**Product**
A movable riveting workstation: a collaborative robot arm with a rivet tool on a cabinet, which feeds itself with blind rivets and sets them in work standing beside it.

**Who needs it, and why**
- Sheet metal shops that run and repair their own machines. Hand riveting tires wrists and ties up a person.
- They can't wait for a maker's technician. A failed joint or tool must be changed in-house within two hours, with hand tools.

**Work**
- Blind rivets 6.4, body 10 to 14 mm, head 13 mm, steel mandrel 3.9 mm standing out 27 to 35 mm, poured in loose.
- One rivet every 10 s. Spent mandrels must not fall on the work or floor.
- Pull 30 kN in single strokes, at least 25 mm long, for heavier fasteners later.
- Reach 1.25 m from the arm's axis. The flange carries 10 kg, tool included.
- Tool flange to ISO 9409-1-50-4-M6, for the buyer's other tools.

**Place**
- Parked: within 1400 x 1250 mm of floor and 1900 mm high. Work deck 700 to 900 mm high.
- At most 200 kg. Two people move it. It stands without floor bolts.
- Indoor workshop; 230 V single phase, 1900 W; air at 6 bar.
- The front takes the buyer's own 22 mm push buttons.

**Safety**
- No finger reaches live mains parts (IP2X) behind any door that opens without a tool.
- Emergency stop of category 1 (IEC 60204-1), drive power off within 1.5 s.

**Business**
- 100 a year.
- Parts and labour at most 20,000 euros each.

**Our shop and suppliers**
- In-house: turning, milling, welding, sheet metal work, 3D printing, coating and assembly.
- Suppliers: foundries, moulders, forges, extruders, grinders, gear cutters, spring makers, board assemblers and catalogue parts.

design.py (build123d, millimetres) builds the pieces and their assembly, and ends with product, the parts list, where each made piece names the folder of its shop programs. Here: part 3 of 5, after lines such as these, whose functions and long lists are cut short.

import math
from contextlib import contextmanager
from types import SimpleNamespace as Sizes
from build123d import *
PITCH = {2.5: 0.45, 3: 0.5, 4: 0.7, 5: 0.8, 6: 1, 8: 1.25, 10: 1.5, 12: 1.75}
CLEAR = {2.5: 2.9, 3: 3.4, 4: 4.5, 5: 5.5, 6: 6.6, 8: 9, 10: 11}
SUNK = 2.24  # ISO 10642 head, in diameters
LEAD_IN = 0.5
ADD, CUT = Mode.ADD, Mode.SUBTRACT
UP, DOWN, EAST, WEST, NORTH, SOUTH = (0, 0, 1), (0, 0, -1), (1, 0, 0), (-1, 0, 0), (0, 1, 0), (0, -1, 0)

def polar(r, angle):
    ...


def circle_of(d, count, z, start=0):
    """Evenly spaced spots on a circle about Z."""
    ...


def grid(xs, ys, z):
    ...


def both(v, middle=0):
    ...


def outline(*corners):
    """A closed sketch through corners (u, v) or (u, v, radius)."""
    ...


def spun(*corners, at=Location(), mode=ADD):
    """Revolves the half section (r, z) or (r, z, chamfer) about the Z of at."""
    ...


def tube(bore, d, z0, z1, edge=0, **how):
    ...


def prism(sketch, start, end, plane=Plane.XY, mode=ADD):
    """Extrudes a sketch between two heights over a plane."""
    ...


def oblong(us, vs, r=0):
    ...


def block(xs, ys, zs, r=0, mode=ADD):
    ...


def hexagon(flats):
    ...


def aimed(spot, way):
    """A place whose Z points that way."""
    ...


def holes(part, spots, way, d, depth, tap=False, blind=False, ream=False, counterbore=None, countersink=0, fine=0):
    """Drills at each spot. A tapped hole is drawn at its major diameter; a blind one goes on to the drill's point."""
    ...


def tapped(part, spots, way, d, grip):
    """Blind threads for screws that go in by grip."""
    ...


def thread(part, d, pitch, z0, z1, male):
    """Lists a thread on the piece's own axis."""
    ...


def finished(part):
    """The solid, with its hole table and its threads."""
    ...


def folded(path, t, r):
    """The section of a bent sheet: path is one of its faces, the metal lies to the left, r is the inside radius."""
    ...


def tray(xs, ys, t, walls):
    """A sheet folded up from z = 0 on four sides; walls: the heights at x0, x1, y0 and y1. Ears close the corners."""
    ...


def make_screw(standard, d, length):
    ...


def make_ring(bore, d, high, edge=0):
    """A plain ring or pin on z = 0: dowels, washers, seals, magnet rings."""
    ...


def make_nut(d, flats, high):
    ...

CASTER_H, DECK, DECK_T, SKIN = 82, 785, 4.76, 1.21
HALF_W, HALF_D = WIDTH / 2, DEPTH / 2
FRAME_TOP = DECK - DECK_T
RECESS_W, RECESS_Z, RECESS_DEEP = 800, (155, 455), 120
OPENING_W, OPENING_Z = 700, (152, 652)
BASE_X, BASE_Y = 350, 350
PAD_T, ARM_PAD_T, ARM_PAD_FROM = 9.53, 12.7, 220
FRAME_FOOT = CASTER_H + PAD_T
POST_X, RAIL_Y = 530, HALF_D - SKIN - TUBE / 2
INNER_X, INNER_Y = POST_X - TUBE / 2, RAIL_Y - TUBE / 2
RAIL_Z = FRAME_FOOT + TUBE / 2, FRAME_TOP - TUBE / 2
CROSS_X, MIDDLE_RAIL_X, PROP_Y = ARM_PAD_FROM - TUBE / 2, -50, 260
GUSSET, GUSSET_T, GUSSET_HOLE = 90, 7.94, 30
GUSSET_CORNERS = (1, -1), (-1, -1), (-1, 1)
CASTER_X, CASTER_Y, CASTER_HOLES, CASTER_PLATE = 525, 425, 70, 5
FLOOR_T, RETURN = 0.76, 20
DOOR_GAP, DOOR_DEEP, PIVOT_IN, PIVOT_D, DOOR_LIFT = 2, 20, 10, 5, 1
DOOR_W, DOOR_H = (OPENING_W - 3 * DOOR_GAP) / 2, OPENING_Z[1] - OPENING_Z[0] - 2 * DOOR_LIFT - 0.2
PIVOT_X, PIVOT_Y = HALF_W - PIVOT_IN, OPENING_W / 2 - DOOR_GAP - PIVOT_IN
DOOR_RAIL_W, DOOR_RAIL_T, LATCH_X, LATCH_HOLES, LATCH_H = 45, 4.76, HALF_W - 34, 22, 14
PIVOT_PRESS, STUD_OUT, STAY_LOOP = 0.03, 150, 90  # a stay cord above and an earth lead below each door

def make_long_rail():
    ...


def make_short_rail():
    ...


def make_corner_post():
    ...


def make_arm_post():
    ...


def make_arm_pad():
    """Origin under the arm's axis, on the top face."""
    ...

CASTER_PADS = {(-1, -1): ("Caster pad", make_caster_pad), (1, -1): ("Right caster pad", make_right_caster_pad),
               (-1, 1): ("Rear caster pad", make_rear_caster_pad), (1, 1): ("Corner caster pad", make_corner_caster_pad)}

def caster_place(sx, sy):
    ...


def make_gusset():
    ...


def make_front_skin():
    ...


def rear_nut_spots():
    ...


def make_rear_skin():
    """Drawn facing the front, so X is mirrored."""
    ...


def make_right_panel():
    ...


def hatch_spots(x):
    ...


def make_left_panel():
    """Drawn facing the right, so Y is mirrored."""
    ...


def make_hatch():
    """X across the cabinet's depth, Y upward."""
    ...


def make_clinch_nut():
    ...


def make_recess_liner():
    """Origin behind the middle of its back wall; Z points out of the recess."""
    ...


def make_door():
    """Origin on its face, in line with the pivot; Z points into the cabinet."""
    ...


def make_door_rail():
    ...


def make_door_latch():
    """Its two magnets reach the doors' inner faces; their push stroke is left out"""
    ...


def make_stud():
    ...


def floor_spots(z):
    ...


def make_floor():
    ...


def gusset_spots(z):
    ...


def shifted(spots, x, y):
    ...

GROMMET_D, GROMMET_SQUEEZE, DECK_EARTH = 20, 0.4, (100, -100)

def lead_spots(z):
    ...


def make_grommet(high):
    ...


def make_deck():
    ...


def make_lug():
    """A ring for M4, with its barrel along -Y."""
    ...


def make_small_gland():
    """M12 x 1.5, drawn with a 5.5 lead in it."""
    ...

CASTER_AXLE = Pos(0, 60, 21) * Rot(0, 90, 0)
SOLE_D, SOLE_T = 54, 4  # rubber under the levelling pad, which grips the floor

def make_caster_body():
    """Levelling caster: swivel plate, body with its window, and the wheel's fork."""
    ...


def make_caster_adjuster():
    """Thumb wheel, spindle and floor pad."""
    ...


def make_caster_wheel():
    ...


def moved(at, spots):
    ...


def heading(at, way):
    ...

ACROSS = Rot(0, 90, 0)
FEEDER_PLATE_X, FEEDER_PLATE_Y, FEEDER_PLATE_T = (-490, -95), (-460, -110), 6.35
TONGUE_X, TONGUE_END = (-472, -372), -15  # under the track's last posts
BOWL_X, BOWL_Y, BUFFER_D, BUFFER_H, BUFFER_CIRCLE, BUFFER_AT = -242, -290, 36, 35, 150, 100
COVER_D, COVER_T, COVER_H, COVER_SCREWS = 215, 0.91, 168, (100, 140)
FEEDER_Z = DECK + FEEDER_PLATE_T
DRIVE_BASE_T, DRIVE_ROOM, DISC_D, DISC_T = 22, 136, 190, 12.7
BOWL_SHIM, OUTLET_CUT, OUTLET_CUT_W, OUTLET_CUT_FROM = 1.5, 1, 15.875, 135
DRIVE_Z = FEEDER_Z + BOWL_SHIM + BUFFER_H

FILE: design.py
BOWL_Z = DRIVE_Z + DRIVE_BASE_T + DRIVE_ROOM + DISC_T
SPRING_R, SPRING_LEAN, SPRING_AT = 72, 20, (30, 150, 270)
LEAF_W, LEAF_LONG, LEAF_T, LEAF_HOLES, CLAMP_LONG, CLAMP_T = 25, 132, 3.04, 57, 22, 4.76
BLOCK, BLOCK_BACK, BLOCK_HOLES = 25.4, -10, 6.5
MAGNET, MAGNET_H, MAGNET_GAP, MAGNET_HOLES = (70, 50), 112, 0.8, 24
LEAD_HOLE, BOWL_LEAD, TRACK_LEAD = 16, (BOWL_X, BOWL_Y + 23), (-422, -214)
FEEDER_BOX_AT, FEEDER_BOX = (-350, 57), (72, 76, 100)
# bowl: origin under its floor
BOWL_R, BOWL_H, BOWL_BAND, BOWL_WALL, BOWL_FLOOR_R, SKIRT_R = 165, 76, 40, 5, 82, 106
HUB_D, HUB_H, LEDGE, LEDGE_TOP, OUTLET_LONG, OUTLET_W, DRAFT = 30, 41, 14, 66, 170, 21, 1.5
RAMP_FROM, CONE_TURN, GAP_TO, BANK, DOME, APRON_TOP = 330, 540, 116, 12, 4, 47.2
CLIP_AT, CLIP_W, CLIP_T, CLIP_Z, CLIP_SLOT, WIPERS_AT = -57, 42, 1.9, 58, 16, (198, 232, 274)
WIPER_LIFTS = 4, 0, 0  # a rivet's head of 13 passes under each wiper, a second rivet on top of it doesn't
POCKETS_AT, POCKET_D, POCKET_DEEP, POCKET_TOP, TAB_AT, TAB_R, TAB_Z = (229, 270), 26, 4, 49, 16, 138, 24
# Tooled for blind rivets 6.4 x 10 to 14 with a steel mandrel that stands out 27 to 35: these are heavier at the mandrel.
# Between wall and lip the mandrel drops into the outlet's slot. Past the lip a blade lets upright bodies by,
# and pushes a head that still stands on edge off the bevel, onto the apron and back into the bowl
SLOT, SLOT_SAW, SLOT_SAW_AT, LIP_END, LIP_H = 5, 125, (64, 90), 72, 6
BLADE_Y, BLADE_SCREWS, BLADE_Z, BLADE_GAP = (56, 118), (63, 79), LEDGE_TOP + 5, 3
TRACK_X = BOWL_X - BOWL_R + 12


def buffer_spots(z):
    return shifted(circle_of(BUFFER_CIRCLE, 3, z, BUFFER_AT), BOWL_X, BOWL_Y)


def feeder_box_spots(z):
    return grid([FEEDER_BOX_AT[0]], both(26, FEEDER_BOX_AT[1]), z)


def make_feeder_plate():
    (x0, x1), (y0, y1), (left, right) = FEEDER_PLATE_X, FEEDER_PLATE_Y, TONGUE_X
    with BuildPart() as part:
        prism(outline((x0, y0, 2), (x1, y0, 2), (x1, y1, 2), (right, y1, 5), (right, TONGUE_END, 5), (left, TONGUE_END, 5), (left, y1, 5), (x0, y1, 2)), 0, FEEDER_PLATE_T)
        holes(part, buffer_spots(0), UP, CLEAR[8], FEEDER_PLATE_T)
        holes(part, track_post_spots(0), UP, CLEAR[6], FEEDER_PLATE_T)
        holes(part, [(*spot, 0) for spot in (BOWL_LEAD, TRACK_LEAD)], UP, GROMMET_D, FEEDER_PLATE_T)
    return finished(part)


def make_buffer():
    with BuildPart() as part:
        tube(0, BUFFER_D, 0, BUFFER_H, 1)
        tube(0, 8, BUFFER_H, BUFFER_H + 10)
        thread(part, 8, PITCH[8], BUFFER_H, BUFFER_H + 10, True)
        tapped(part, [(0, 0, 0)], UP, 8, 9)
    return finished(part)


def spring_place(angle, upper=False):
    """The middle of a leaf: X inward, Y clockwise, the way that the rivets are thrown. The upper block is the lower one turned over."""
    return Rot(0, 0, angle) * Pos(SPRING_R, 0, 0) * Rot(0, 0, 180) * Rot(180 * upper, 0, 0)


LEAN = Rot(SPRING_LEAN, 0, 0)


def block_spots(z, upper=False):
    spots = grid(both(BLOCK_HOLES), [BLOCK_BACK + 6], 0)
    return [(x, y, z) for angle in SPRING_AT for x, y, _ in moved(spring_place(angle, upper), spots)]


def block_face_y(z):
    lean = math.radians(SPRING_LEAN)
    return -z * math.tan(lean) - LEAF_T / 2 / math.cos(lean)


def make_spring_block():
    z0 = -DRIVE_ROOM / 2
    with BuildPart() as part:
        prism(outline((BLOCK_BACK, z0), (block_face_y(z0), z0), (block_face_y(z0 + BLOCK), z0 + BLOCK), (BLOCK_BACK, z0 + BLOCK)), *both(BLOCK / 2), Plane.YZ)
        tapped(part, grid(both(BLOCK_HOLES), [BLOCK_BACK + 6], z0), UP, 5, 10.5)
        tapped(part, moved(LEAN, [(0, -LEAF_T / 2, -LEAF_HOLES)]), heading(LEAN, SOUTH), 6, 10.1)
    return finished(part)


def make_leaf_spring():
    with BuildPart() as part:
        block(both(LEAF_W / 2), both(LEAF_LONG / 2), both(LEAF_T / 2), 2)
        holes(part, grid([0], both(LEAF_HOLES), LEAF_T / 2), DOWN, CLEAR[6], LEAF_T)
    return finished(part)


def make_spring_clamp():
    with BuildPart() as part:
        block(both(LEAF_W / 2), both(CLAMP_LONG / 2), (0, CLAMP_T), 2)
        holes(part, [(0, 0, CLAMP_T)], DOWN, CLEAR[6], CLAMP_T)
    return finished(part)


DRIVE_BASE_D = COVER_D - 2 * COVER_T - 0.1


def make_drive_base():
    with BuildPart() as part:
        tube(0, DRIVE_BASE_D, 0, DRIVE_BASE_T, 1)
        tapped(part, circle_of(BUFFER_CIRCLE, 3, 0, BUFFER_AT), UP, 8, 10)
        holes(part, block_spots(0) + grid(both(MAGNET_HOLES), [0], 0), UP, CLEAR[5], DRIVE_BASE_T)
        holes(part, [(BOWL_LEAD[0] - BOWL_X, BOWL_LEAD[1] - BOWL_Y, 0)], UP, 12, DRIVE_BASE_T, tap=True, fine=1.5)
        for angle in COVER_SCREWS:
            tapped(part, [(*polar(DRIVE_BASE_D / 2, angle), DRIVE_BASE_T / 2)], (*polar(-1, angle), 0), 4, 7.1)
    return finished(part)


def make_drive_disc():
    with BuildPart() as part:
        tube(0, DISC_D, 0, DISC_T)
        holes(part, block_spots(DISC_T, True) + grid(both(MAGNET_HOLES), [0], DISC_T), DOWN, CLEAR[5], DISC_T, countersink=5 * SUNK)
        holes(part, [(0, 0, DISC_T)], DOWN, 10, DISC_T, tap=True)
    return finished(part)


def make_magnet():
    """E core with its coil."""
    with BuildPart() as part:
        block(both(MAGNET[0] / 2), both(MAGNET[1] / 2 - 8), (0, MAGNET_H))
        block(both(MAGNET[0] / 2 - 11), both(MAGNET[1] / 2 + 3), (MAGNET_H - 55, MAGNET_H - 6), 6)
        tapped(part, grid(both(MAGNET_HOLES), [0], 0), UP, 5, 8)
    return finished(part)


def make_armature():
    with BuildPart() as part:
        block(both(MAGNET[0] / 2), both(MAGNET[1] / 2 - 8), (MAGNET_H + MAGNET_GAP, DRIVE_ROOM))
        tapped(part, grid(both(MAGNET_HOLES), [0], DRIVE_ROOM), DOWN, 5, 10.5)
    return finished(part)


COVER_SEAM = 1


def make_drive_cover():
    """Rolled; its seam lies between the two screws, at the rear"""
    with BuildPart() as part:
        tube(COVER_D - 2 * COVER_T, COVER_D, 0, COVER_H)
        prism(Rot(0, 0, sum(COVER_SCREWS) / 2) * oblong((0, COVER_D), both(COVER_SEAM / 2)), 0, COVER_H, mode=CUT)
        for angle in COVER_SCREWS:
            holes(part, [(*polar(COVER_D / 2, angle), DRIVE_BASE_T / 2)], (*polar(-1, angle), 0), CLEAR[4], COVER_T + 0.2)
    return finished(part)


SLOPE = math.tan(math.radians(DRAFT))
CONE_FOOT, CONE_TOP = (BOWL_FLOOR_R - 2, 7), (BOWL_R - BOWL_WALL - 1.8, BOWL_BAND + 5)


def cone_z(r):
    return CONE_FOOT[1] + (r - CONE_FOOT[0]) * (CONE_TOP[1] - CONE_FOOT[1]) / (CONE_TOP[0] - CONE_FOOT[0])


def cone_underside(r):
    return (r - BOWL_FLOOR_R) * BOWL_BAND / (BOWL_R - BOWL_FLOOR_R)


def ledge(rows):
    """A length of the spiral through rows (angle, radius at the wall, height, share of the bank); its root is sunk in the cone."""
    sections = []
    for angle, r, z, share in rows:
        inner, bank = r - LEDGE, share * math.tan(math.radians(BANK))
        corners = [(r + 2.5, z - 2.5 * bank), (inner, z + LEDGE * bank), (inner - 2.5, max(cone_z(inner - 2.5), CONE_FOOT[1]) - 2.5), (r + 2.5, min(cone_z(r + 2.5), z) - 2.5)]
        sections.append(Rot(0, 0, angle) * (Plane.XZ * outline(*corners)))
    loft(sections)


def spiral():
    """It comes up out of the floor without a step, leans toward the wall, and levels off at the outlet."""
    steps, first, last = 36, CONE_FOOT[0] - 1.5, CONE_TOP[0]
    radii = [first + (last - first) * k / steps for k in range(steps + 1)]
    rows = [(RAMP_FROM + CONE_TURN * (1 - k / steps), r, cone_z(r), min(k / 6, 1)) for k, r in enumerate(radii)]
    ledge(rows[:steps // 2 + 1])
    ledge(rows[steps // 2:])
    ledge([(RAMP_FROM - (RAMP_FROM - 179) * k / 10, last, CONE_TOP[1] + (LEDGE_TOP + 0.3 - CONE_TOP[1]) * k / 10, min((10 - k) / 4, 1)) for k in range(11)])


def drafted(plan, z0, z1, mode=ADD):
    extrude(Plane.XY.offset(z0) * plan, z1 - z0, dir=UP, taper=DRAFT if mode == ADD else -DRAFT, mode=mode)


def outlet():
    """Shelf, wall and lip along +Y, and the apron with its rim, which leads rivets back through the gap in the bowl's wall."""
    r, end, middle = BOWL_R, OUTLET_LONG + 2, TRACK_X - BOWL_X
    side, back = OUTLET_W - r - 2, OUTLET_LONG - 14
    drafted(outline((1 - r, 4), polar(r - 6, 150), polar(r - 6, 132), polar(r - 6, GAP_TO), polar(r - 3, GAP_TO - 2), (side, back), (1 - r, back)), BOWL_BAND, APRON_TOP)
    drafted(outline((side, back - 5), polar(r - 8, GAP_TO), polar(r - 2.5, GAP_TO - 2), (side, back + 0.5)), BOWL_BAND, APRON_TOP + 10)
    drafted(oblong((-r - 2, OUTLET_W - r), (0, end)), BOWL_BAND, LEDGE_TOP)
    crest = middle + SLOT / 2 + 0.2
    prism(outline((crest, LEDGE_TOP), (crest + 8, LEDGE_TOP - 6), (crest + 8, LEDGE_TOP + 1), (crest, LEDGE_TOP + 1)), -end - 1, 5 - LIP_END, Plane.XZ, CUT)
    drafted(oblong((middle, middle + 12), (0.5, LIP_END)), BOWL_BAND, LEDGE_TOP)
    drafted(outline((middle + 10, 1), (middle + 15.5, 1), (middle + 13, 25), (middle + 13, LIP_END + 0.5), (middle + 6.7, LIP_END + 0.5), (middle + 6.7, 25)), BOWL_BAND, LEDGE_TOP + LIP_H)
    drafted(oblong((-r - 2, middle - 6.3), (0, end)), BOWL_BAND, BOWL_H)
    drafted(oblong((-r - 5, middle), (BLADE_Y[0] - 1, BLADE_Y[1] + 1)), BLADE_Z, BOWL_H + 1, CUT)


def bowl_casting():
    """Rivets slide off the domed floor and climb clockwise: one and a half turns on the cone, then along the wall to the outlet."""
    r, rise, inner = BOWL_R, (BOWL_H - BOWL_BAND) * SLOPE, CONE_TOP[0]
    spun((0, 0), (BOWL_FLOOR_R, 0), (SKIRT_R - 7, cone_underside(SKIRT_R - 7)), (SKIRT_R - 5.5, 0), (SKIRT_R, 0), (SKIRT_R + 0.5, cone_underside(SKIRT_R + 0.5)), (r, BOWL_BAND), (r - rise, BOWL_H),
         (inner + rise, BOWL_H), CONE_TOP, CONE_FOOT, (HUB_D / 2 + 5, CONE_FOOT[1] + DOME), (HUB_D / 2 + 1.5, CONE_FOOT[1] + DOME + 4), (HUB_D / 2, HUB_H), (0, HUB_H))
    gap_x, gap_y = polar(r + 15, GAP_TO)
    drafted(outline((gap_x * 0.8, gap_y * 0.8), (gap_x, gap_y), (-r - 5, gap_y), (-r - 5, 12), (20 - r, 12)), APRON_TOP - 0.2, BOWL_H + 1, CUT)
    outlet()
    spiral()
    drafted(Rot(0, 0, CLIP_AT) * oblong((r - 4, r + 1.5), both(CLIP_W / 2 + 2)), BOWL_BAND, BOWL_H)
    spun((0, TAB_Z), (6, TAB_Z), (6.5, TAB_Z + 9), (0, TAB_Z + 6), at=Pos(*polar(TAB_R, TAB_AT)))


CLIP_PLACE = Rot(0, 0, CLIP_AT) * Pos(BOWL_R + 1.5, 0, BOWL_BAND) * Rot(0, -DRAFT, 0)


def wiper_spots(z):
    return [(*polar(BOWL_R - 3.4, angle), z) for angle in WIPERS_AT]


def blade_spots(z):
    return grid([1.8 - BOWL_R], BLADE_SCREWS, z)


def pocket_spots():
    return [polar(BOWL_R - POCKET_DEEP + POCKET_D / 2, angle) for angle in POCKETS_AT]

def make_bowl():
    with BuildPart() as part:
        bowl_casting()
        block((-BOWL_R - 5, 0), (OUTLET_LONG, OUTLET_LONG + 5), (0, BOWL_H), mode=CUT)
        # the slot begins with the slitting saw's arc
        way = Pos(*SLOT_SAW_AT) * outline((-SLOT_SAW / 2, SLOT_SAW / 2, SLOT_SAW / 2), (-SLOT_SAW / 2, -SLOT_SAW / 2, SLOT_SAW / 2), (OUTLET_LONG, -SLOT_SAW / 2), (OUTLET_LONG, SLOT_SAW / 2))
        prism(way, *both(SLOT / 2, TRACK_X - BOWL_X), Plane.YZ, CUT)
        prism(oblong(both(OUTLET_CUT_W / 2, TRACK_X - BOWL_X), (OUTLET_CUT_FROM, OUTLET_LONG + OUTLET_CUT_W), OUTLET_CUT_W / 2), LEDGE_TOP - OUTLET_CUT, BOWL_H, mode=CUT)
        for spot in pocket_spots():
            tube(0, POCKET_D, 0, POCKET_TOP, at=Pos(*spot), mode=CUT)
        holes(part, [(0, 0, HUB_H)], DOWN, CLEAR[10], HUB_H)
        holes(part, moved(CLIP_PLACE, [(0.2, 0, CLIP_Z - BOWL_BAND)]), heading(CLIP_PLACE, WEST), 6, 8.5, tap=True)
        holes(part, [(*polar(BOWL_R - 0.7, POCKETS_AT[1]), BOWL_H - 6)], (*polar(-1, POCKETS_AT[1]), 0), 3, 6)
        tapped(part, wiper_spots(BOWL_H) + blade_spots(BLADE_Z), DOWN, 2.5, 6.1)
        tapped(part, [(*polar(TAB_R, TAB_AT), TAB_Z)], UP, 3, 3.1)
    return finished(part)


def make_reject_blade():
    """In the bowl's plan."""
    (y0, y1), back, wall, edge = BLADE_Y, -BOWL_R - 2, 4.5 - BOWL_R, TRACK_X - BOWL_X - BLADE_GAP
    with BuildPart() as part:
        prism(outline((back, y0, 1), (wall, y0, 1), (wall + 1, LIP_END), (edge, y1 - 18, 20), (edge, y1, 1), (back, y1, 1)), 0, CLIP_T)
        holes(part, blade_spots(CLIP_T), DOWN, CLEAR[2.5], CLIP_T)
    return finished(part)


def make_bowl_tab():
    with BuildPart() as part:
        block((-6, 22), both(9), (0, CLIP_T), 3)
        holes(part, [(0, 0, CLIP_T)], DOWN, CLEAR[3], CLIP_T)
    return finished(part)


CLIP_TOP, CLIP_FOOT, CLIP_BAR = BOWL_H - BOWL_BAND + 3.5, -12, 80


def make_rim_guide():
    """Hooks over the rim and knocks standing rivets down. Origin on the pad's lower edge."""
    with BuildPart() as part:
        prism(folded([(-14, CLIP_FOOT), (CLIP_T, CLIP_FOOT), (CLIP_T, CLIP_TOP), (-22, CLIP_TOP)], CLIP_T, CLIP_T), *both(CLIP_BAR / 2), Plane.XZ)
        for ys in ((CLIP_W / 2, CLIP_BAR), (-CLIP_BAR, -CLIP_W / 2)):
            block((-30, 10), ys, (CLIP_FOOT + 11, CLIP_TOP), mode=CUT)
        prism(Pos(0, CLIP_Z - BOWL_BAND) * oblong(both(CLEAR[6] / 2), both(CLIP_SLOT / 2), 3), 0, CLIP_T, Plane.YZ, CUT)
        holes(part, grid([-8.5], both(CLIP_BAR / 2 - 9), CLIP_FOOT), UP, 4, CLIP_T, tap=True)
    return finished(part)


def make_wiper():
    with BuildPart() as part:
        prism(outline((-4, -9, 2), (5, -9, 2), (17, 12, 2), (17, 24, 2), (-4, 10, 2)), 0, CLIP_T)
        holes(part, [(0, 0, CLIP_T)], DOWN, CLEAR[2.5], CLIP_T)
    return finished(part)


# ---------------------------------------------------------------- track and loading station

POST_D, POST_FOOT_D, POST_FLATS, POST_FOOT_H, POST_H, POST_THREAD, POST_NUT_H = 12, 22, 19, 17, 114, 16, 10.8
SHIM, STEP_DOWN = 1, 0.1  # shims under its posts set the track's height, so that no head can ride over the one in the nest
# the vibrator reaches under the middle of the track; its far end and the last pair of posts
TRACK_PLATE_AT, TRACK_PLATE, TRACK_POSTS = (TRACK_LEAD[0], -135), (101.6, 266, 19.05), (35, (-250, -178, -30))
VIBRATOR_AT, VIBRATOR, VIBRATOR_HOLES, CARRIER_HOLES = (-410, -132), (70, 260, 80), (-228, -135, -50), (-160, -100, -40)
TRACK_PLATE_Z, POST_PAIRS = FEEDER_Z + SHIM + POST_H, len(TRACK_POSTS[1])
VIBRATOR_Z = TRACK_PLATE_Z + TRACK_PLATE[2]
CARRIER_Z, CARRIER_Y, CARRIER, CARRIER_SCREW_X = VIBRATOR_Z + VIBRATOR[2], (-175, 125), (38.1, 19.05), TRACK_X - 19
TRACK_Y, RAIL, RAIL_HOLES = (BOWL_Y + OUTLET_LONG + 1, 157), (9.525, 38.1), 85
RAIL_LEAD_IN = 3, 0.8  # long and deep
TRACK_MIDDLE, RAIL_FOOT = sum(TRACK_Y) / 2, CARRIER_Z + CARRIER[1]
TRACK_TOP, RAIL_OFF, STRIP_T, STRIP_GAP, STRIP_DOWN = RAIL_FOOT + RAIL[1], (SLOT + RAIL[0]) / 2, 1.52, 3, 8
STATION_Y, STAND, STAND_T, STAND_FOOT = 200, (270, 160, 100), 4.76, 46
STATION_LEAD, STATION_POSTS = (TRACK_X, 230), (107, 45)
STATION_PLATE_Z, STATION_PLATE_T, HOOD_T = DECK + STAND[2] + POST_H, 9.53, 1.52
STATION_Z = STATION_PLATE_Z + STATION_PLATE_T
HOOD_Y, LOW_HOOD_X, TALL_HOOD_X, LOW_HOOD_TOP, TALL_HOOD_TOP = (130, 276), (-355, TRACK_X + STAND[0] / 2), (TRACK_X - STAND[0] / 2, -440), 1067, 1113
# slide and turn-over under the covers
NEST_Y, TRANSFER, NEST, NEST_X, NEST_HOLES = 166, 30, (25.4, 22.225), (TRACK_X - 10, -290), (-335, -305)
NEST_Z, NEST_FRONT, NEST_SLOT, NEST_FLARE = TRACK_TOP - STEP_DOWN - NEST[1], TRACK_Y[1] + 1, 4.2, 0.7
SLIDE_X, SLIDE_HALF, SLIDE_H, SLIDE_HOLES = (-350, -270), 20, 20, (-340, -312)
TURNER_X, TURNER_HALF, TURNER_Z, TURNER_HOLES, TABLE_D, TABLE_T, TABLE_HOLES = (-505, -452), 28, 1082, (-485, -462), 36, 6, 12
TURNER_OFF = 7  # its axis lies behind the rivet, so that the whole head rises off the nest as it turns
TURNER_Y, TURNER_LEAD = NEST_Y + TURNER_OFF, (TURNER_X[1] - 15, 217)
SENSOR_AT, VALVES_AT, VALVES = (TRACK_X, 200), (-310, 208), (60, 52, 30)
HOOD_SCREW_Z = STATION_PLATE_Z + STATION_PLATE_T / 2


def track_post_spots(z):
    return grid(both(TRACK_POSTS[0], TRACK_PLATE_AT[0]), TRACK_POSTS[1], z)


def station_post_spots(z):
    return grid(both(STATION_POSTS[0], TRACK_X), both(STATION_POSTS[1], STATION_Y + 5), z)


def stand_spots(z):
    return grid(both(STAND[0] / 2 - 33, TRACK_X), both(55, STATION_Y), z)


def make_post():
    """A spanner holds it by its foot; a nut at its top widens the seat of the plate."""
    with BuildPart() as part:
        spun((0, 0), (POST_FOOT_D / 2, 0, LEAD_IN), (POST_FOOT_D / 2, POST_FOOT_H, 2), (POST_D / 2, POST_FOOT_H), (POST_D / 2, POST_H, 1), (0, POST_H))
        prism(hexagon(POST_FLATS), 0, POST_H, mode=Mode.INTERSECT)
        thread(part, POST_D, PITCH[POST_D], POST_H - POST_THREAD, POST_H, True)
        tapped(part, [(0, 0, 0)], UP, 6, 11.5)
        tapped(part, [(0, 0, POST_H)], DOWN, 6, 11.5)
    return finished(part)


def make_track_plate():
    (x, y), (wide, long, t) = TRACK_PLATE_AT, TRACK_PLATE
    with BuildPart() as part:
        block(both(wide / 2, x), both(long / 2, y), (0, t))
        holes(part, track_post_spots(t)[:POST_PAIRS], DOWN, CLEAR[6], t)
        holes(part, track_post_spots(t)[POST_PAIRS:], DOWN, CLEAR[6], t, countersink=6 * SUNK)
        holes(part, grid([VIBRATOR_AT[0]], VIBRATOR_HOLES, t), DOWN, CLEAR[6], t)
        holes(part, [(*TRACK_LEAD, t)], DOWN, 12, t, tap=True, fine=1.5)
    return finished(part)


def make_vibrator():
    """Bought linear feeder. Its springs lean back toward the bowl, so the track rises as it moves toward the station. Base, springs and top bar are one block"""
    (x, y), (wide, long, high), lean = VIBRATOR_AT, VIBRATOR, 18
    y0, y1 = both(long / 2, y)
    with BuildPart() as part:
        prism(outline((y0 + lean, 0), (y1, 0), (y1 - lean, high), (y0, high)), *both(wide / 2, x), Plane.YZ)
        for dx in both(18):
            for z in (14, high - 14):
                prism(hexagon(10), -1, 5, Plane((x + dx, y0 + lean * (1 - z / high), z), z_dir=(0, -high, -lean)))
        tapped(part, grid([x], VIBRATOR_HOLES, 0), UP, 6, 11)
        tapped(part, grid([CARRIER_SCREW_X], CARRIER_HOLES, high), DOWN, 5, 11)
    return finished(part)


def rail_spots(z):
    return grid(both(RAIL_OFF, TRACK_X), both(RAIL_HOLES, TRACK_MIDDLE), z)


def make_track_carrier():
    with BuildPart() as part:
        block((TRACK_X - 2 * CARRIER[0] / 3, TRACK_X + CARRIER[0] / 3), CARRIER_Y, (0, CARRIER[1]))
        holes(part, grid([CARRIER_SCREW_X], CARRIER_HOLES, CARRIER[1]), DOWN, CLEAR[5], CARRIER[1])
        holes(part, rail_spots(0), UP, CLEAR[4], CARRIER[1], countersink=4 * SUNK)
    return finished(part)


def make_track_rail():
    """Rivets hang by their heads between two of these. At the bowl's end, top and sides are eased."""
    half, side, (long, deep) = (TRACK_Y[1] - TRACK_Y[0]) / 2, RAIL[0] / 2, RAIL_LEAD_IN
    with BuildPart() as part:
        prism(outline((deep - side, -half), (side - deep, -half), (side, long - half), (side, half), (-side, half), (-side, long - half)), 0, RAIL[1])
        prism(outline((-half, RAIL[1] - deep), (long - half, RAIL[1]), (-half, RAIL[1])), -side, side, Plane.YZ, CUT)
        tapped(part, grid([0], both(RAIL_HOLES), 0), UP, 4, 6)
        holes(part, grid([-RAIL[0] / 2], both(RAIL_HOLES), RAIL[1] - STRIP_DOWN), EAST, 3, RAIL[0], tap=True)
    return finished(part)


def make_track_strip():
    """Keeps the heads down to the track's very end. Origin on the left rail's upper outer edge."""
    start, end, top = -RAIL_HOLES - 6, TRACK_Y[1] - TRACK_MIDDLE, STRIP_GAP + STRIP_T
    with BuildPart() as part:
        prism(folded([(RAIL[0] - 1.2, top), (-STRIP_T, top), (-STRIP_T, -STRIP_DOWN - 6)], STRIP_T, STRIP_T), -end, -start, Plane.XZ)
        holes(part, grid([0], both(RAIL_HOLES), -STRIP_DOWN), WEST, CLEAR[3], STRIP_T)
    return finished(part)


def make_stand():
    (x0, x1), high = both(STAND[0] / 2, TRACK_X), STAND[2]
    with BuildPart() as part:
        path = [(x1 - STAND_FOOT, 0), (x1, 0), (x1, high), (x0, high), (x0, 0), (x0 + STAND_FOOT, 0)]
        prism(folded(path, STAND_T, STAND_T), *both(STAND[1] / 2, -STATION_Y), Plane.XZ)
        holes(part, station_post_spots(high), DOWN, CLEAR[6], STAND_T)
        holes(part, [(*STATION_LEAD, high)], DOWN, GROMMET_D, STAND_T)
        holes(part, stand_spots(0), UP, 5, STAND_T, tap=True)
    return finished(part)


def hood_screw_spots(z, out=0):
    """Two screws at the rear of each cover"""
    return [(x, HOOD_Y[1] - HOOD_T + out, z) for xs in (LOW_HOOD_X, TALL_HOOD_X) for x in both(25, sum(xs) / 2)]


def side_screw_spots(z, out=0):
    return grid([LOW_HOOD_X[1] - HOOD_T + out], (142, 232), z)


def make_station_plate():
    t = STATION_PLATE_T
    with BuildPart() as part:
        block((TALL_HOOD_X[0] + HOOD_T + 0.3, LOW_HOOD_X[1] - HOOD_T), (HOOD_Y[0] + HOOD_T + 0.3, HOOD_Y[1] - HOOD_T), (0, t), 3)
        holes(part, [(*STATION_LEAD, t), (VALVES_AT[0] - 8, VALVES_AT[1] - 10, t), (*TURNER_LEAD, t)], DOWN, 12, t)
        holes(part, station_post_spots(t), DOWN, CLEAR[6], t, countersink=6 * SUNK)
        holes(part, grid(SLIDE_HOLES, [NEST_Y], t) + grid(TURNER_HOLES, [TURNER_Y], t) + grid(both(22, VALVES_AT[0]), [VALVES_AT[1] + 10], t) + grid([SENSOR_AT[0]], both(7, SENSOR_AT[1]), t), DOWN, CLEAR[4], t)
        tapped(part, hood_screw_spots(t / 2), SOUTH, 3, 6.5)
        tapped(part, side_screw_spots(t / 2), WEST, 3, 6.5)
    return finished(part)


HOOD_FOOT, HOOD_FAR_WALL = STATION_PLATE_Z + 0.5, 78


def make_hood(xs, top, open_side):
    """Drawn upside down: Y is mirrored, and z = 0 is its top."""
    deep, short = top - HOOD_FOOT, top - STATION_Z - 0.5
    # the tall cover's far wall ends where the press brake's punch still passes
    walls = [HOOD_FAR_WALL, short] if open_side else [short, deep]
    with BuildPart() as part:
        tray(xs, (-HOOD_Y[1], -HOOD_Y[0]), HOOD_T, [*walls, deep, deep])
        if open_side:
            block(both(3, xs[1]), both(23, -TURNER_Y), both(22, top - TURNER_Z), mode=CUT)
            holes(part, [(-484, -181, 0)], UP, 4, HOOD_T)
        else:
            block((xs[0] - 1, xs[0] + 38), both(SLIDE_HALF + 2, -NEST_Y), (0, deep), mode=CUT)
            holes(part, [(x, -y, top - z) for x, y, z in side_screw_spots(HOOD_SCREW_Z)], EAST, CLEAR[3], HOOD_T)
        holes(part, [(x, -y, top - z) for x, y, z in hood_screw_spots(HOOD_SCREW_Z) if xs[0] < x < xs[1]], SOUTH, CLEAR[3], HOOD_T)
    return finished(part)


def make_slide_cover():
    return make_hood(LOW_HOOD_X, LOW_HOOD_TOP, 0)


def make_turner_cover():
    return make_hood(TALL_HOOD_X, TALL_HOOD_TOP, 1)


def slide_way(play):
    top = STATION_Z + SLIDE_H
    return outline((NEST_Y - 8 + play, top + 1), (NEST_Y - 8 + play, top), (NEST_Y - 12 + play, top - 7 + play), (NEST_Y + 12 - play, top - 7 + play), (NEST_Y + 8 - play, top), (NEST_Y + 8 - play, top + 1))


def make_slide_body():
    with BuildPart() as part:
        block(SLIDE_X, both(SLIDE_HALF, NEST_Y), (STATION_Z, STATION_Z + SLIDE_H))
        prism(slide_way(0), SLIDE_X[0] + 4, SLIDE_X[1] - 4, Plane.YZ, CUT)
        tapped(part, grid(SLIDE_HOLES, [NEST_Y], STATION_Z), UP, 4, 6.5)
    return finished(part)


def make_slide_table():
    with BuildPart() as part:
        block((SLIDE_X[0], SLIDE_X[1] - 4), both(SLIDE_HALF, NEST_Y), (STATION_Z + SLIDE_H + 0.3, NEST_Z))
        prism(slide_way(0.05), SLIDE_X[0] + 4 + TRANSFER, SLIDE_X[1] - 4, Plane.YZ)
        tapped(part, grid(NEST_HOLES, [NEST_FRONT + NEST[0] / 2], NEST_Z), DOWN, 4, 7.8)
    return finished(part)


def make_nest():
    """Takes one rivet from the track; its front face holds back the rest while it is away."""
    with BuildPart() as part:
        block(NEST_X, (NEST_FRONT, NEST_FRONT + NEST[0]), (0, NEST[1]))
        half = NEST_SLOT / 2
        side = [(half + NEST_FLARE, NEST_FRONT, 0), (half, NEST_FRONT + NEST_FLARE * math.sqrt(3), 0), (half, NEST_Y + half, half)]
        prism(Pos(TRACK_X, 0) * outline(*side, *[(-x, y, r) for x, y, r in side[::-1]]), 0, NEST[1], mode=CUT)
        holes(part, grid(NEST_HOLES, [NEST_FRONT + NEST[0] / 2], NEST[1]), DOWN, CLEAR[4], NEST[1], countersink=4 * SUNK)
    return finished(part)


TURNER_AT = Pos(TURNER_X[1], TURNER_Y, TURNER_Z) * ACROSS


def make_turner_body():
    with BuildPart() as part:
        block(TURNER_X, both(TURNER_HALF, TURNER_Y), (STATION_Z, TURNER_Z + 24), 3)
        spun((0, -30), (14.05, -30), (14.05, -10), (10.05, -10), (10.05, 0), (0, 0), at=TURNER_AT, mode=CUT)
        tapped(part, grid(TURNER_HOLES, [TURNER_Y], STATION_Z), UP, 4, 6.5)
    return finished(part)


def make_turner_table():
    with BuildPart() as part:
        spun((0, -29.95), (14, -29.95), (14, -10.05), (10, -10.05), (10, 0.3), (TABLE_D / 2, 0.3), (TABLE_D / 2, TABLE_T), (0, TABLE_T))
        holes(part, grid([0], both(TABLE_HOLES), TABLE_T), DOWN, 3, TABLE_T - 0.3, tap=True)
    return finished(part)


RIVET_D, FORK_GRIP, FORK_T, FORK_DROP, FORK_GAP, FINGER_T = 6.4, 0.35, 3, (7, 16), 4.6, 2.6
PICK_UP_X = TRACK_X - TRANSFER + 0.35  # the nest, with its play, pushes the rivet right into the notches


def make_fork():
    """The rivet's body spreads two fingers, whose 120 degree notches then centre it and stand it upright. Origin on the table; +X points down."""
    reach, land, back = PICK_UP_X - TURNER_X[1] - TABLE_T, FORK_GAP / 2, FORK_GAP / 2 + FINGER_T
    apex = RIVET_D / math.sqrt(3) - FORK_GRIP
    half = (apex - land) * math.sqrt(3)
    finger = [(land, FORK_T), (back, FORK_T), (back, reach + 7), (back - 0.8, reach + 7), (land, reach + half + 0.6), (land, reach + half), (apex, reach), (land, reach - half)]
    with BuildPart() as part:
        tube(0, TABLE_D - 2, 0, FORK_T)
        block(FORK_DROP, both(back, -TURNER_OFF), (0, FORK_T))
        for side in (1, -1):
            prism(outline(*[(side * y - TURNER_OFF, z) for y, z in finger]), *FORK_DROP, Plane.YZ)
        holes(part, grid([0], both(TABLE_HOLES), FORK_T), DOWN, CLEAR[3], FORK_T)
    return finished(part)


def make_box_unit(size, spots, d, grip):
    """A bought block on z = 0, with threads in its underside."""
    with BuildPart() as part:
        block(both(size[0] / 2), both(size[1] / 2), (0, size[2]), 2)
        tapped(part, spots, UP, d, grip)
    return finished(part)


def make_feeder_controller():
    """Its panel, with a knob for each output, is sunk in its top."""
    wide, deep, high = FEEDER_BOX
    with BuildPart() as part:
        block(both(wide / 2), both(deep / 2), (0, high), 2)
        block(both(wide / 2 - 4), both(deep / 2 - 4), (high - 2, high), 2, mode=CUT)
        for y in both(deep / 4):
            tube(0, 12, high - 2, high + 3, at=Pos(wide / 5, y, 0))
        tapped(part, shifted(feeder_box_spots(0), -FEEDER_BOX_AT[0], -FEEDER_BOX_AT[1]), UP, 5, 7.3)
    return finished(part)


def make_valve_block():
    """Drawn upside down; a silencer stands out of its side for each exhaust."""
    wide, deep, high = VALVES
    with BuildPart() as part:
        block(both(wide / 2), both(deep / 2), (0, high), 2)
        for y in both(9):
            spun((0, 0), (4.5, 0), (4.5, 3), (3.5, 3), (3.5, 12, 1), (0, 12), at=aimed((wide / 2, y, high - 8), EAST))
        tapped(part, grid(both(22), [-10], 0), UP, 4, 6.5)
    return finished(part)


# ---------------------------------------------------------------- bin

BIN_PLATE_AT, BIN_PLATE, BIN_PLATE_HOLES = (195, -190), (400, 300, 9.53), (105, 135)
BIN_AT, BIN, BIN_RIM, BIN_WALL = (197, -190), (256, 192, 104), 13, 2
BRIDGE_Y, BRIDGE_POSTS, BRIDGE_BAR, BRIDGE_POST_H, BEAM_H, BEAM_LONG = 0, 153, 19.05, 116, 31.75, 340


def bin_plate_spots(z):
    return grid(both(BIN_PLATE_HOLES[0]), both(BIN_PLATE_HOLES[1]), z)


def make_bin_plate():
    wide, deep, t = BIN_PLATE
    with BuildPart() as part:
        block(both(wide / 2), both(deep / 2), (0, t), 5)
        holes(part, bin_plate_spots(t), DOWN, CLEAR[4], t, counterbore=(11, 6))
        holes(part, grid(both(BRIDGE_POSTS), [BRIDGE_Y], 0), UP, CLEAR[6], t, countersink=6 * SUNK)
    return finished(part)


def make_bin():
    wide, deep, high = BIN
    with BuildPart() as part:
        block(both(wide / 2), both(deep / 2), (0, high), 8)
        block(both(wide / 2 + BIN_RIM), both(deep / 2 + BIN_RIM), (high - 3, high), 6)
        block(both(wide / 2 - BIN_WALL), both(deep / 2 - BIN_WALL), (BIN_WALL, high), 6, mode=CUT)
    return finished(part)


def make_bridge_post():
    with BuildPart() as part:
        block(both(BRIDGE_BAR / 2), both(BRIDGE_BAR / 2), (0, BRIDGE_POST_H))
        tapped(part, [(0, 0, 0)], UP, 6, 10.5)
        tapped(part, [(0, 0, BRIDGE_POST_H)], DOWN, 6, 10)
    return finished(part)


def make_bridge_beam():
    with BuildPart() as part:
        block(both(BEAM_LONG / 2), both(BRIDGE_BAR / 2), (0, BEAM_H))
        holes(part, grid(both(BRIDGE_POSTS), [0], BEAM_H), DOWN, CLEAR[6], BEAM_H, countersink=6 * SUNK)
    return finished(part)


# ---------------------------------------------------------------- where each copy goes, in the order of assembly

pieces, shapes, placed, bodies, order = {}, {}, {}, {"cabinet": []}, [[]]
joins, joints, stops, couples, springs, drives, cables = [], [], [], [], [], [], []
HERE = Location()
STEEL, SHEET, ALLOY, CAST, SHAFT, GEAR_STEEL = "mild steel S235", "steel DC01", "aluminium 6061-T6", "aluminium A356", "alloy steel 42CrMo4", "case-hardening steel 16MnCr5"
CHARCOAL, WHITE, GREEN, BLACK, BRIGHT, DARK = "#34373a paint", "#e4e6ee paint", "#58bd5a paint", "#1d1f20 paint", "aluminium", "blackened steel"


def register(name, build, row):
    if name not in pieces:
        shapes[name] = build()
        pieces[name] = row | ({"threads": shapes[name].threads} if shapes[name].threads else {})
    return name


def made(name, build, material, finish, **more):
    return register(name, build, {"folder": name.lower().replace(" ", "_"), "material": material, "finish": finish, **more})


def bought(name, build, sold_as, grams=None, finish=None, material=None):
    return register(name, build, {key: value for key, value in dict(bought=sold_as, grams=grams, finish=finish, material=material).items() if value})


def place(name, body, *places):
    """Adds copies to a body and gives their names."""
    copies = placed.setdefault(name, [])
    names = [f"{name}-{len(copies) + k + 1}" for k in range(len(places))]
    copies += places
    bodies.setdefault(body, []).extend(names)
    return names


def step(names, way=None, travel=0, at=HERE, **more):
    order[-1].append({"put": names} | ({"from": heading(at, way), "travel": travel} if way else {}) | more)
    return names


def fit(name, body, where, way=None, travel=0, at=HERE):
    """Places one copy in the frame at, and lists its step."""
    return step(place(name, body, at * where), way, travel, at)[0]


@contextmanager
def built_aside(name, way, travel, at=HERE):
    order.append([])
    yield
    steps = order.pop()
    order[-1].append({"group": name, "steps": steps})
    step(["@" + name], way, travel, at)


def screw(standard, d, length, body, spots, way, at=HERE, then=()):
    """Screws whose heads bear at the spots and look along way; then: the rest of their way out."""
    kind = {"ISO4762": "Cap screw", "ISO7380": "Button screw", "ISO10642": "Countersunk screw", "ISO4017": "Bolt", "TAPPING": "Tapping screw"}[standard]
    size = f"{'' if standard == 'TAPPING' else 'M'}{d}x{length}"
    name = bought(f"{kind} {size}", lambda: make_screw(standard, d, length), f"{standard} {size}")
    pieces[name]["finish"] = "zinc steel"
    names = place(name, body, *[at * aimed(spot, way) for spot in spots])
    return step(names, path=[heading(at, Vector(way) * (length + 2)), *then]) if then else step(names, way, length + 2, at)


def dowel(d, length, body, spot, way, into, at=HERE):
    """A pin from spot along way, pressed in from that side."""
    name = bought(f"Dowel {d}x{length}", lambda: make_ring(0, d, length, 0.1 * d), f"ISO2338 {d}x{length}")
    pin = fit(name, body, aimed(spot, way), way, length + 2, at)
    join(pin, into, "press")
    return pin


def join(a, others, how):
    joins.extend([a, b, how] for b in ([others] if isinstance(others, str) else others))


def hinge(name, on, moves, at, limits=None, **more):
    joints.append({"name": name, "type": "hinge", "on": on, "moves": moves, "at": moved(at, [(0, 0, 0)])[0], "axis": heading(at, UP)} | ({"range": limits} if limits else {}) | more)


def Z(z):
    return Pos(0, 0, z)


def earth_lug():
    return bought("Earth lug", make_lug, "tinned ring terminal M4 2.5 mm2", 2, "zinc steel", "copper")


def lug_place(spot, up, toward):
    """On a level face that looks up (1) or down (-1), with the barrel toward +Y (1) or -Y (-1)."""
    return Plane(spot, x_dir=(-up * toward, 0, 0), z_dir=(0, 0, up)).location


def fasten_lug(name, at, length, then=()):
    step(place(name, "cabinet", at), path=[heading(at, (0, 0, 12)), *then])
    screw("ISO7380", 4, length, "cabinet", [(0, 0, 1)], UP, at, then)


def lay_cabinet():
    C, upright, crosswise = "cabinet", Rot(0, 90, 0), Rot(0, 0, 90)
    middle = (FRAME_FOOT + FRAME_TOP) / 2
    welded = lambda name, build, material=STEEL: made(name, build, material, CHARCOAL)
    posts = step(place(welded("Corner post", make_corner_post), C, *[Pos(x, y, middle) * upright for x in both(POST_X) for y in both(RAIL_Y)]))
    long, short = {}, {}
    for k, (side, way) in enumerate(((-1, SOUTH), (1, NORTH))):
        long[side] = step(place(welded("Long rail", make_long_rail), C, *[Pos(0, side * RAIL_Y, z) for z in RAIL_Z]), way, 60)
        short[side] = step(place(welded("Short rail", make_short_rail), C, *[Pos(side * POST_X, 0, z) * crosswise for z in RAIL_Z]), (side, 0, 0), 60)
        for level in (0, 1):
            join(long[side][level], posts[k::2], "weld")
            join(short[side][level], posts[2 * k:2 * k + 2], "weld")
    cross = [fit("Short rail", C, Pos(CROSS_X, 0, z) * crosswise * Rot(-90, 0, 0), way, 60) for z, way in zip(RAIL_Z, (DOWN, UP))]
    cross.append(fit("Short rail", C, Pos(MIDDLE_RAIL_X, 0, RAIL_Z[1]) * crosswise, UP, 60))
    for rail, level in zip(cross, (0, 1, 1)):
        join(rail, [long[-1][level], long[1][level]], "weld")
    join(fit(welded("Arm post", make_arm_post), C, Pos(CROSS_X, PROP_Y, middle) * upright, EAST, 500), cross[:2], "weld")
    pad = fit(welded("Arm pad", make_arm_pad), C, Pos(BASE_X, BASE_Y, FRAME_TOP), UP, 40)
    join(pad, [cross[1], long[1][1], short[1][1]], "weld")
    # pad and gussets are welded from below, so that the deck lies flat on them
    for (sx, sy), turn in zip(GUSSET_CORNERS, (90, 0, -90)):
        join(fit(welded("Gusset", make_gusset), C, Pos(sx * INNER_X, sy * INNER_Y, FRAME_TOP) * Rot(0, 0, turn), UP, 20), [long[sy][1], short[sx][1]], "weld")
    corners = [(sx, sy) for sx in (-1, 1) for sy in (-1, 1)]
    for sx, sy in corners:
        join(fit(welded(*CASTER_PADS[sx, sy]), C, caster_place(sx, sy) * Z(CASTER_H), DOWN, 20), [long[sy][0], short[sx][0]], "weld")
    # skins: stitch welded to the rails; their seams are welded through and ground
    with built_aside("front", SOUTH, 200):
        front = fit(welded("Front skin", make_front_skin, SHEET), C, HERE)
        join(fit(welded("Recess liner", make_recess_liner, SHEET), C, Pos(0, RECESS_DEEP + SKIN - HALF_D, sum(RECESS_Z) / 2) * Rot(90, 0, 0), NORTH, 150), front, "weld")
    clinch = bought("Clinch nut M4", make_clinch_nut, "CLINCH M4", finish="zinc steel")
    with built_aside("rear", NORTH, 100):
        rear = fit(welded("Rear skin", make_rear_skin, SHEET), C, Rot(0, 0, 180))
        join(rear, step(place(clinch, C, *[aimed((x, HALF_D - SKIN, z), SOUTH) for x, z in rear_nut_spots()]), SOUTH, 5), "press")
    join(front, long[-1], "weld")
    join(rear, long[1], "weld")
    with built_aside("left side", WEST, 60):
        left = fit(welded("Left panel", make_left_panel, SHEET), C, Rot(0, 0, 180))
        nuts = [aimed(spot, EAST) for spot in hatch_spots(SKIN - HALF_W)]
        join(left, step(place(clinch, C, *nuts), EAST, 5), "press")
    with built_aside("right side", EAST, 80):
        right = fit(welded("Right panel", make_right_panel, SHEET), C, HERE)
        rails = step(place(welded("Door rail", make_door_rail), C, Z(OPENING_Z[0] - DOOR_RAIL_T), Z(OPENING_Z[1])), WEST, 60)
        join(right, rails, "weld")
    for panel in (left, right):
        join(panel, [front, rear], "weld")

    for sx, sy in corners:
        at, sold = caster_place(sx, sy), "levelling caster with rubber sole, 82 mm high, 250 kg"
        step(place(bought("Caster body", make_caster_body, sold, 420, "#eeece2 paint", ALLOY), C, at)
             + place(bought("Caster adjuster", make_caster_adjuster, sold, 220, "#93413a plastic", "PA6"), C, at)
             + place(bought("Caster sole", lambda: make_ring(0, SOLE_D, SOLE_T), sold, 11, "black rubber", "rubber NBR"), C, at)
             + place(bought("Caster wheel", make_caster_wheel, sold, 40, "#eeece2 plastic", "PA6"), C, at * CASTER_AXLE), DOWN, 100)
        for x, y, z in grid(both(CASTER_HOLES / 2), both(CASTER_HOLES / 2), CASTER_H - CASTER_PLATE):
            screw("ISO4762", 6, 12, C, [(x, y, z)], DOWN, at, then=[(x / 2, y / 2, 0), (0, 0, -CASTER_H)])
    lay_electrics()

    latch = fit(bought("Door latch", make_door_latch, "double magnetic touch latch", 40, "black plastic", "ABS"), C, Z(OPENING_Z[1]), EAST, 80)
    screw("ISO4762", 4, 20, C, grid([LATCH_X], both(LATCH_HOLES), OPENING_Z[1] - LATCH_H), DOWN)
    eyes = earth_lug(), bought("Stay eye", make_lug, "swaged eye M4 for a 2 mm steel cord", 1.6, "stainless steel", "stainless steel 304")
    for side in (-1, 1):
        for eye, inward, height in zip(eyes, (1, -1), OPENING_Z):
            fasten_lug(eye, lug_place((LATCH_X, side * (PIVOT_Y - STUD_OUT), height), inward, side), 6, [(80, 0, 0)])
    fasten_lug(earth_lug(), lug_place((LATCH_X, LATCH_HOLES, OPENING_Z[0]), 1, 1), 6, [(80, 0, 0)])
    for side, name in ((-1, "front door"), (1, "rear door")):
        y, z = side * PIVOT_Y, OPENING_Z[0] + DOOR_LIFT + DOOR_H / 2
        washer = bought("Door washer", lambda: make_ring(5.3, 10, DOOR_LIFT), "NYLON M5")
        fit(washer, C, Pos(PIVOT_X, y, OPENING_Z[0]), EAST, 30)
        with built_aside(name + " leaf", EAST, 60):
            door = fit(made("Door", make_door, SHEET, CHARCOAL), name, Plane((HALF_W, y, z), x_dir=(0, -side, 0), z_dir=WEST).location)
            for eye, inward in zip(eyes, (1, -1)):
                at = lug_place((PIVOT_X, y - side * STUD_OUT, z - inward * DOOR_H / 2), inward, side)
                join(fit(bought("Door stud", make_stud, "STUD M4x10"), name, HERE, DOWN, 12, at), door, "press")
                fit(eye, name, Z(SKIN), UP, 12, at)
                fit(bought("Nut M4", lambda: make_nut(4, 7, 3.2), "ISO4032 M4", finish="zinc steel"), name, Z(SKIN + 1), UP, 12, at)
        fit(washer, C, Pos(PIVOT_X, y, z + DOOR_H / 2), EAST, 30)
        dowel(PIVOT_D, 12, C, (PIVOT_X, y, OPENING_Z[0] - DOOR_RAIL_T + 12), DOWN, rails[0])
        dowel(PIVOT_D, 12, C, (PIVOT_X, y, OPENING_Z[1] + DOOR_RAIL_T - 12), UP, rails[1])
        # the stay cord comes taut just before the door meets the panel, which is listed as its stop
        hinge(name, C, name, aimed((PIVOT_X, y, z), (0, 0, side)), [0, DOOR_SWING], holds_by=[latch, door])
        stops.extend([{"joint": name, "at": 0, "between": [door, latch]}, {"joint": name, "at": DOOR_SWING, "between": [door, right]}])
    with built_aside("deck", UP, 30):
        deck = fit(made("Deck", make_deck, "aluminium 5052-H32", "#a9aca8 aluminium"), C, Z(DECK))
        fasten_lug(earth_lug(), lug_place((*DECK_EARTH, FRAME_TOP), -1, -1), 5)
        grommet = bought("Grommet", lambda: make_grommet(DECK_T - 0.2), "flush push-in cable grommet for a 20 mm hole", 1, "black rubber", "rubber")
        join(deck, step(place(grommet, C, *[Pos(*spot) for spot in lead_spots(FRAME_TOP)]), DOWN, 10), "press")
    for x, y, z in gusset_spots(FRAME_TOP - GUSSET_T):
        screw("ISO4762", 4, 12, C, [(x, y, z)], DOWN, then=[(0, 0, -50), (-x / 5, -y / 3, 0), (0, 0, -DECK)])
    return pad


def close_cabinet():
    fit(made("Floor", make_floor, "galvanised steel DX51D", "zinc steel"), "cabinet", Z(FRAME_FOOT), DOWN, 120)
    screw("TAPPING", 4.2, 9.5, "cabinet", floor_spots(FRAME_FOOT - FLOOR_T), DOWN)
    fit(made("Hatch", make_hatch, SHEET, CHARCOAL), "cabinet", Plane((-HALF_W, 0, 0), x_dir=SOUTH, z_dir=WEST).location, WEST, 20)
    screw("ISO7380", 4, 8, "cabinet", hatch_spots(-HALF_W - SKIN), WEST)


DOOR_SWING = 101.5
STOP_DELAY = 1.2  # seconds from a stop signal until power and brakes drop; the drives ramp down from full speed in 1
WALL = Plane((ARM_PAD_FROM, 0, 0), x_dir=NORTH, z_dir=EAST).location
# name, place on the rail, (wide, high, deep), sold as, grams
DIN_MODULES = [("Control supply", -115, (40, 90, 100), "power supply 230 V to 24 V 5 A, DIN rail", 450),
               ("Safety relay", -70, (45, 99, 112), f"safety relay 24 V, two channels, PL e, monitored reset, three instant contacts and four delayed by {STOP_DELAY} s", 330),
               ("Arm fuse", -36, (18, 80, 60), "fuse holder 10x38 with 25 A DC fuse, DIN rail", 60), ("Contactor", 0, (45, 77, 86), "DC contactor 48 V 40 A, coil 24 V, mirror contact", 350),
               ("Contactor", 55, (45, 77, 86), "DC contactor 48 V 40 A, coil 24 V, mirror contact", 350), ("Brake chopper", 94, (22.5, 99, 112), "braking chopper 52 V with resistor, 25 W, 1 kW peak", 220),
               ("Terminal block", 140, (60, 60, 48), "terminal strip with fuses and earth bar, 10 ways, 6 mm2, touch proof", 150)]


def on_rear(x, z):
    """Z points out of the rear skin, Y up."""
    return Plane((x, HALF_D, z), x_dir=WEST, z_dir=NORTH).location


def lead_gland():
    return bought("Lead gland", make_small_gland, "GLAND M12", 4, "black plastic", "PA6")
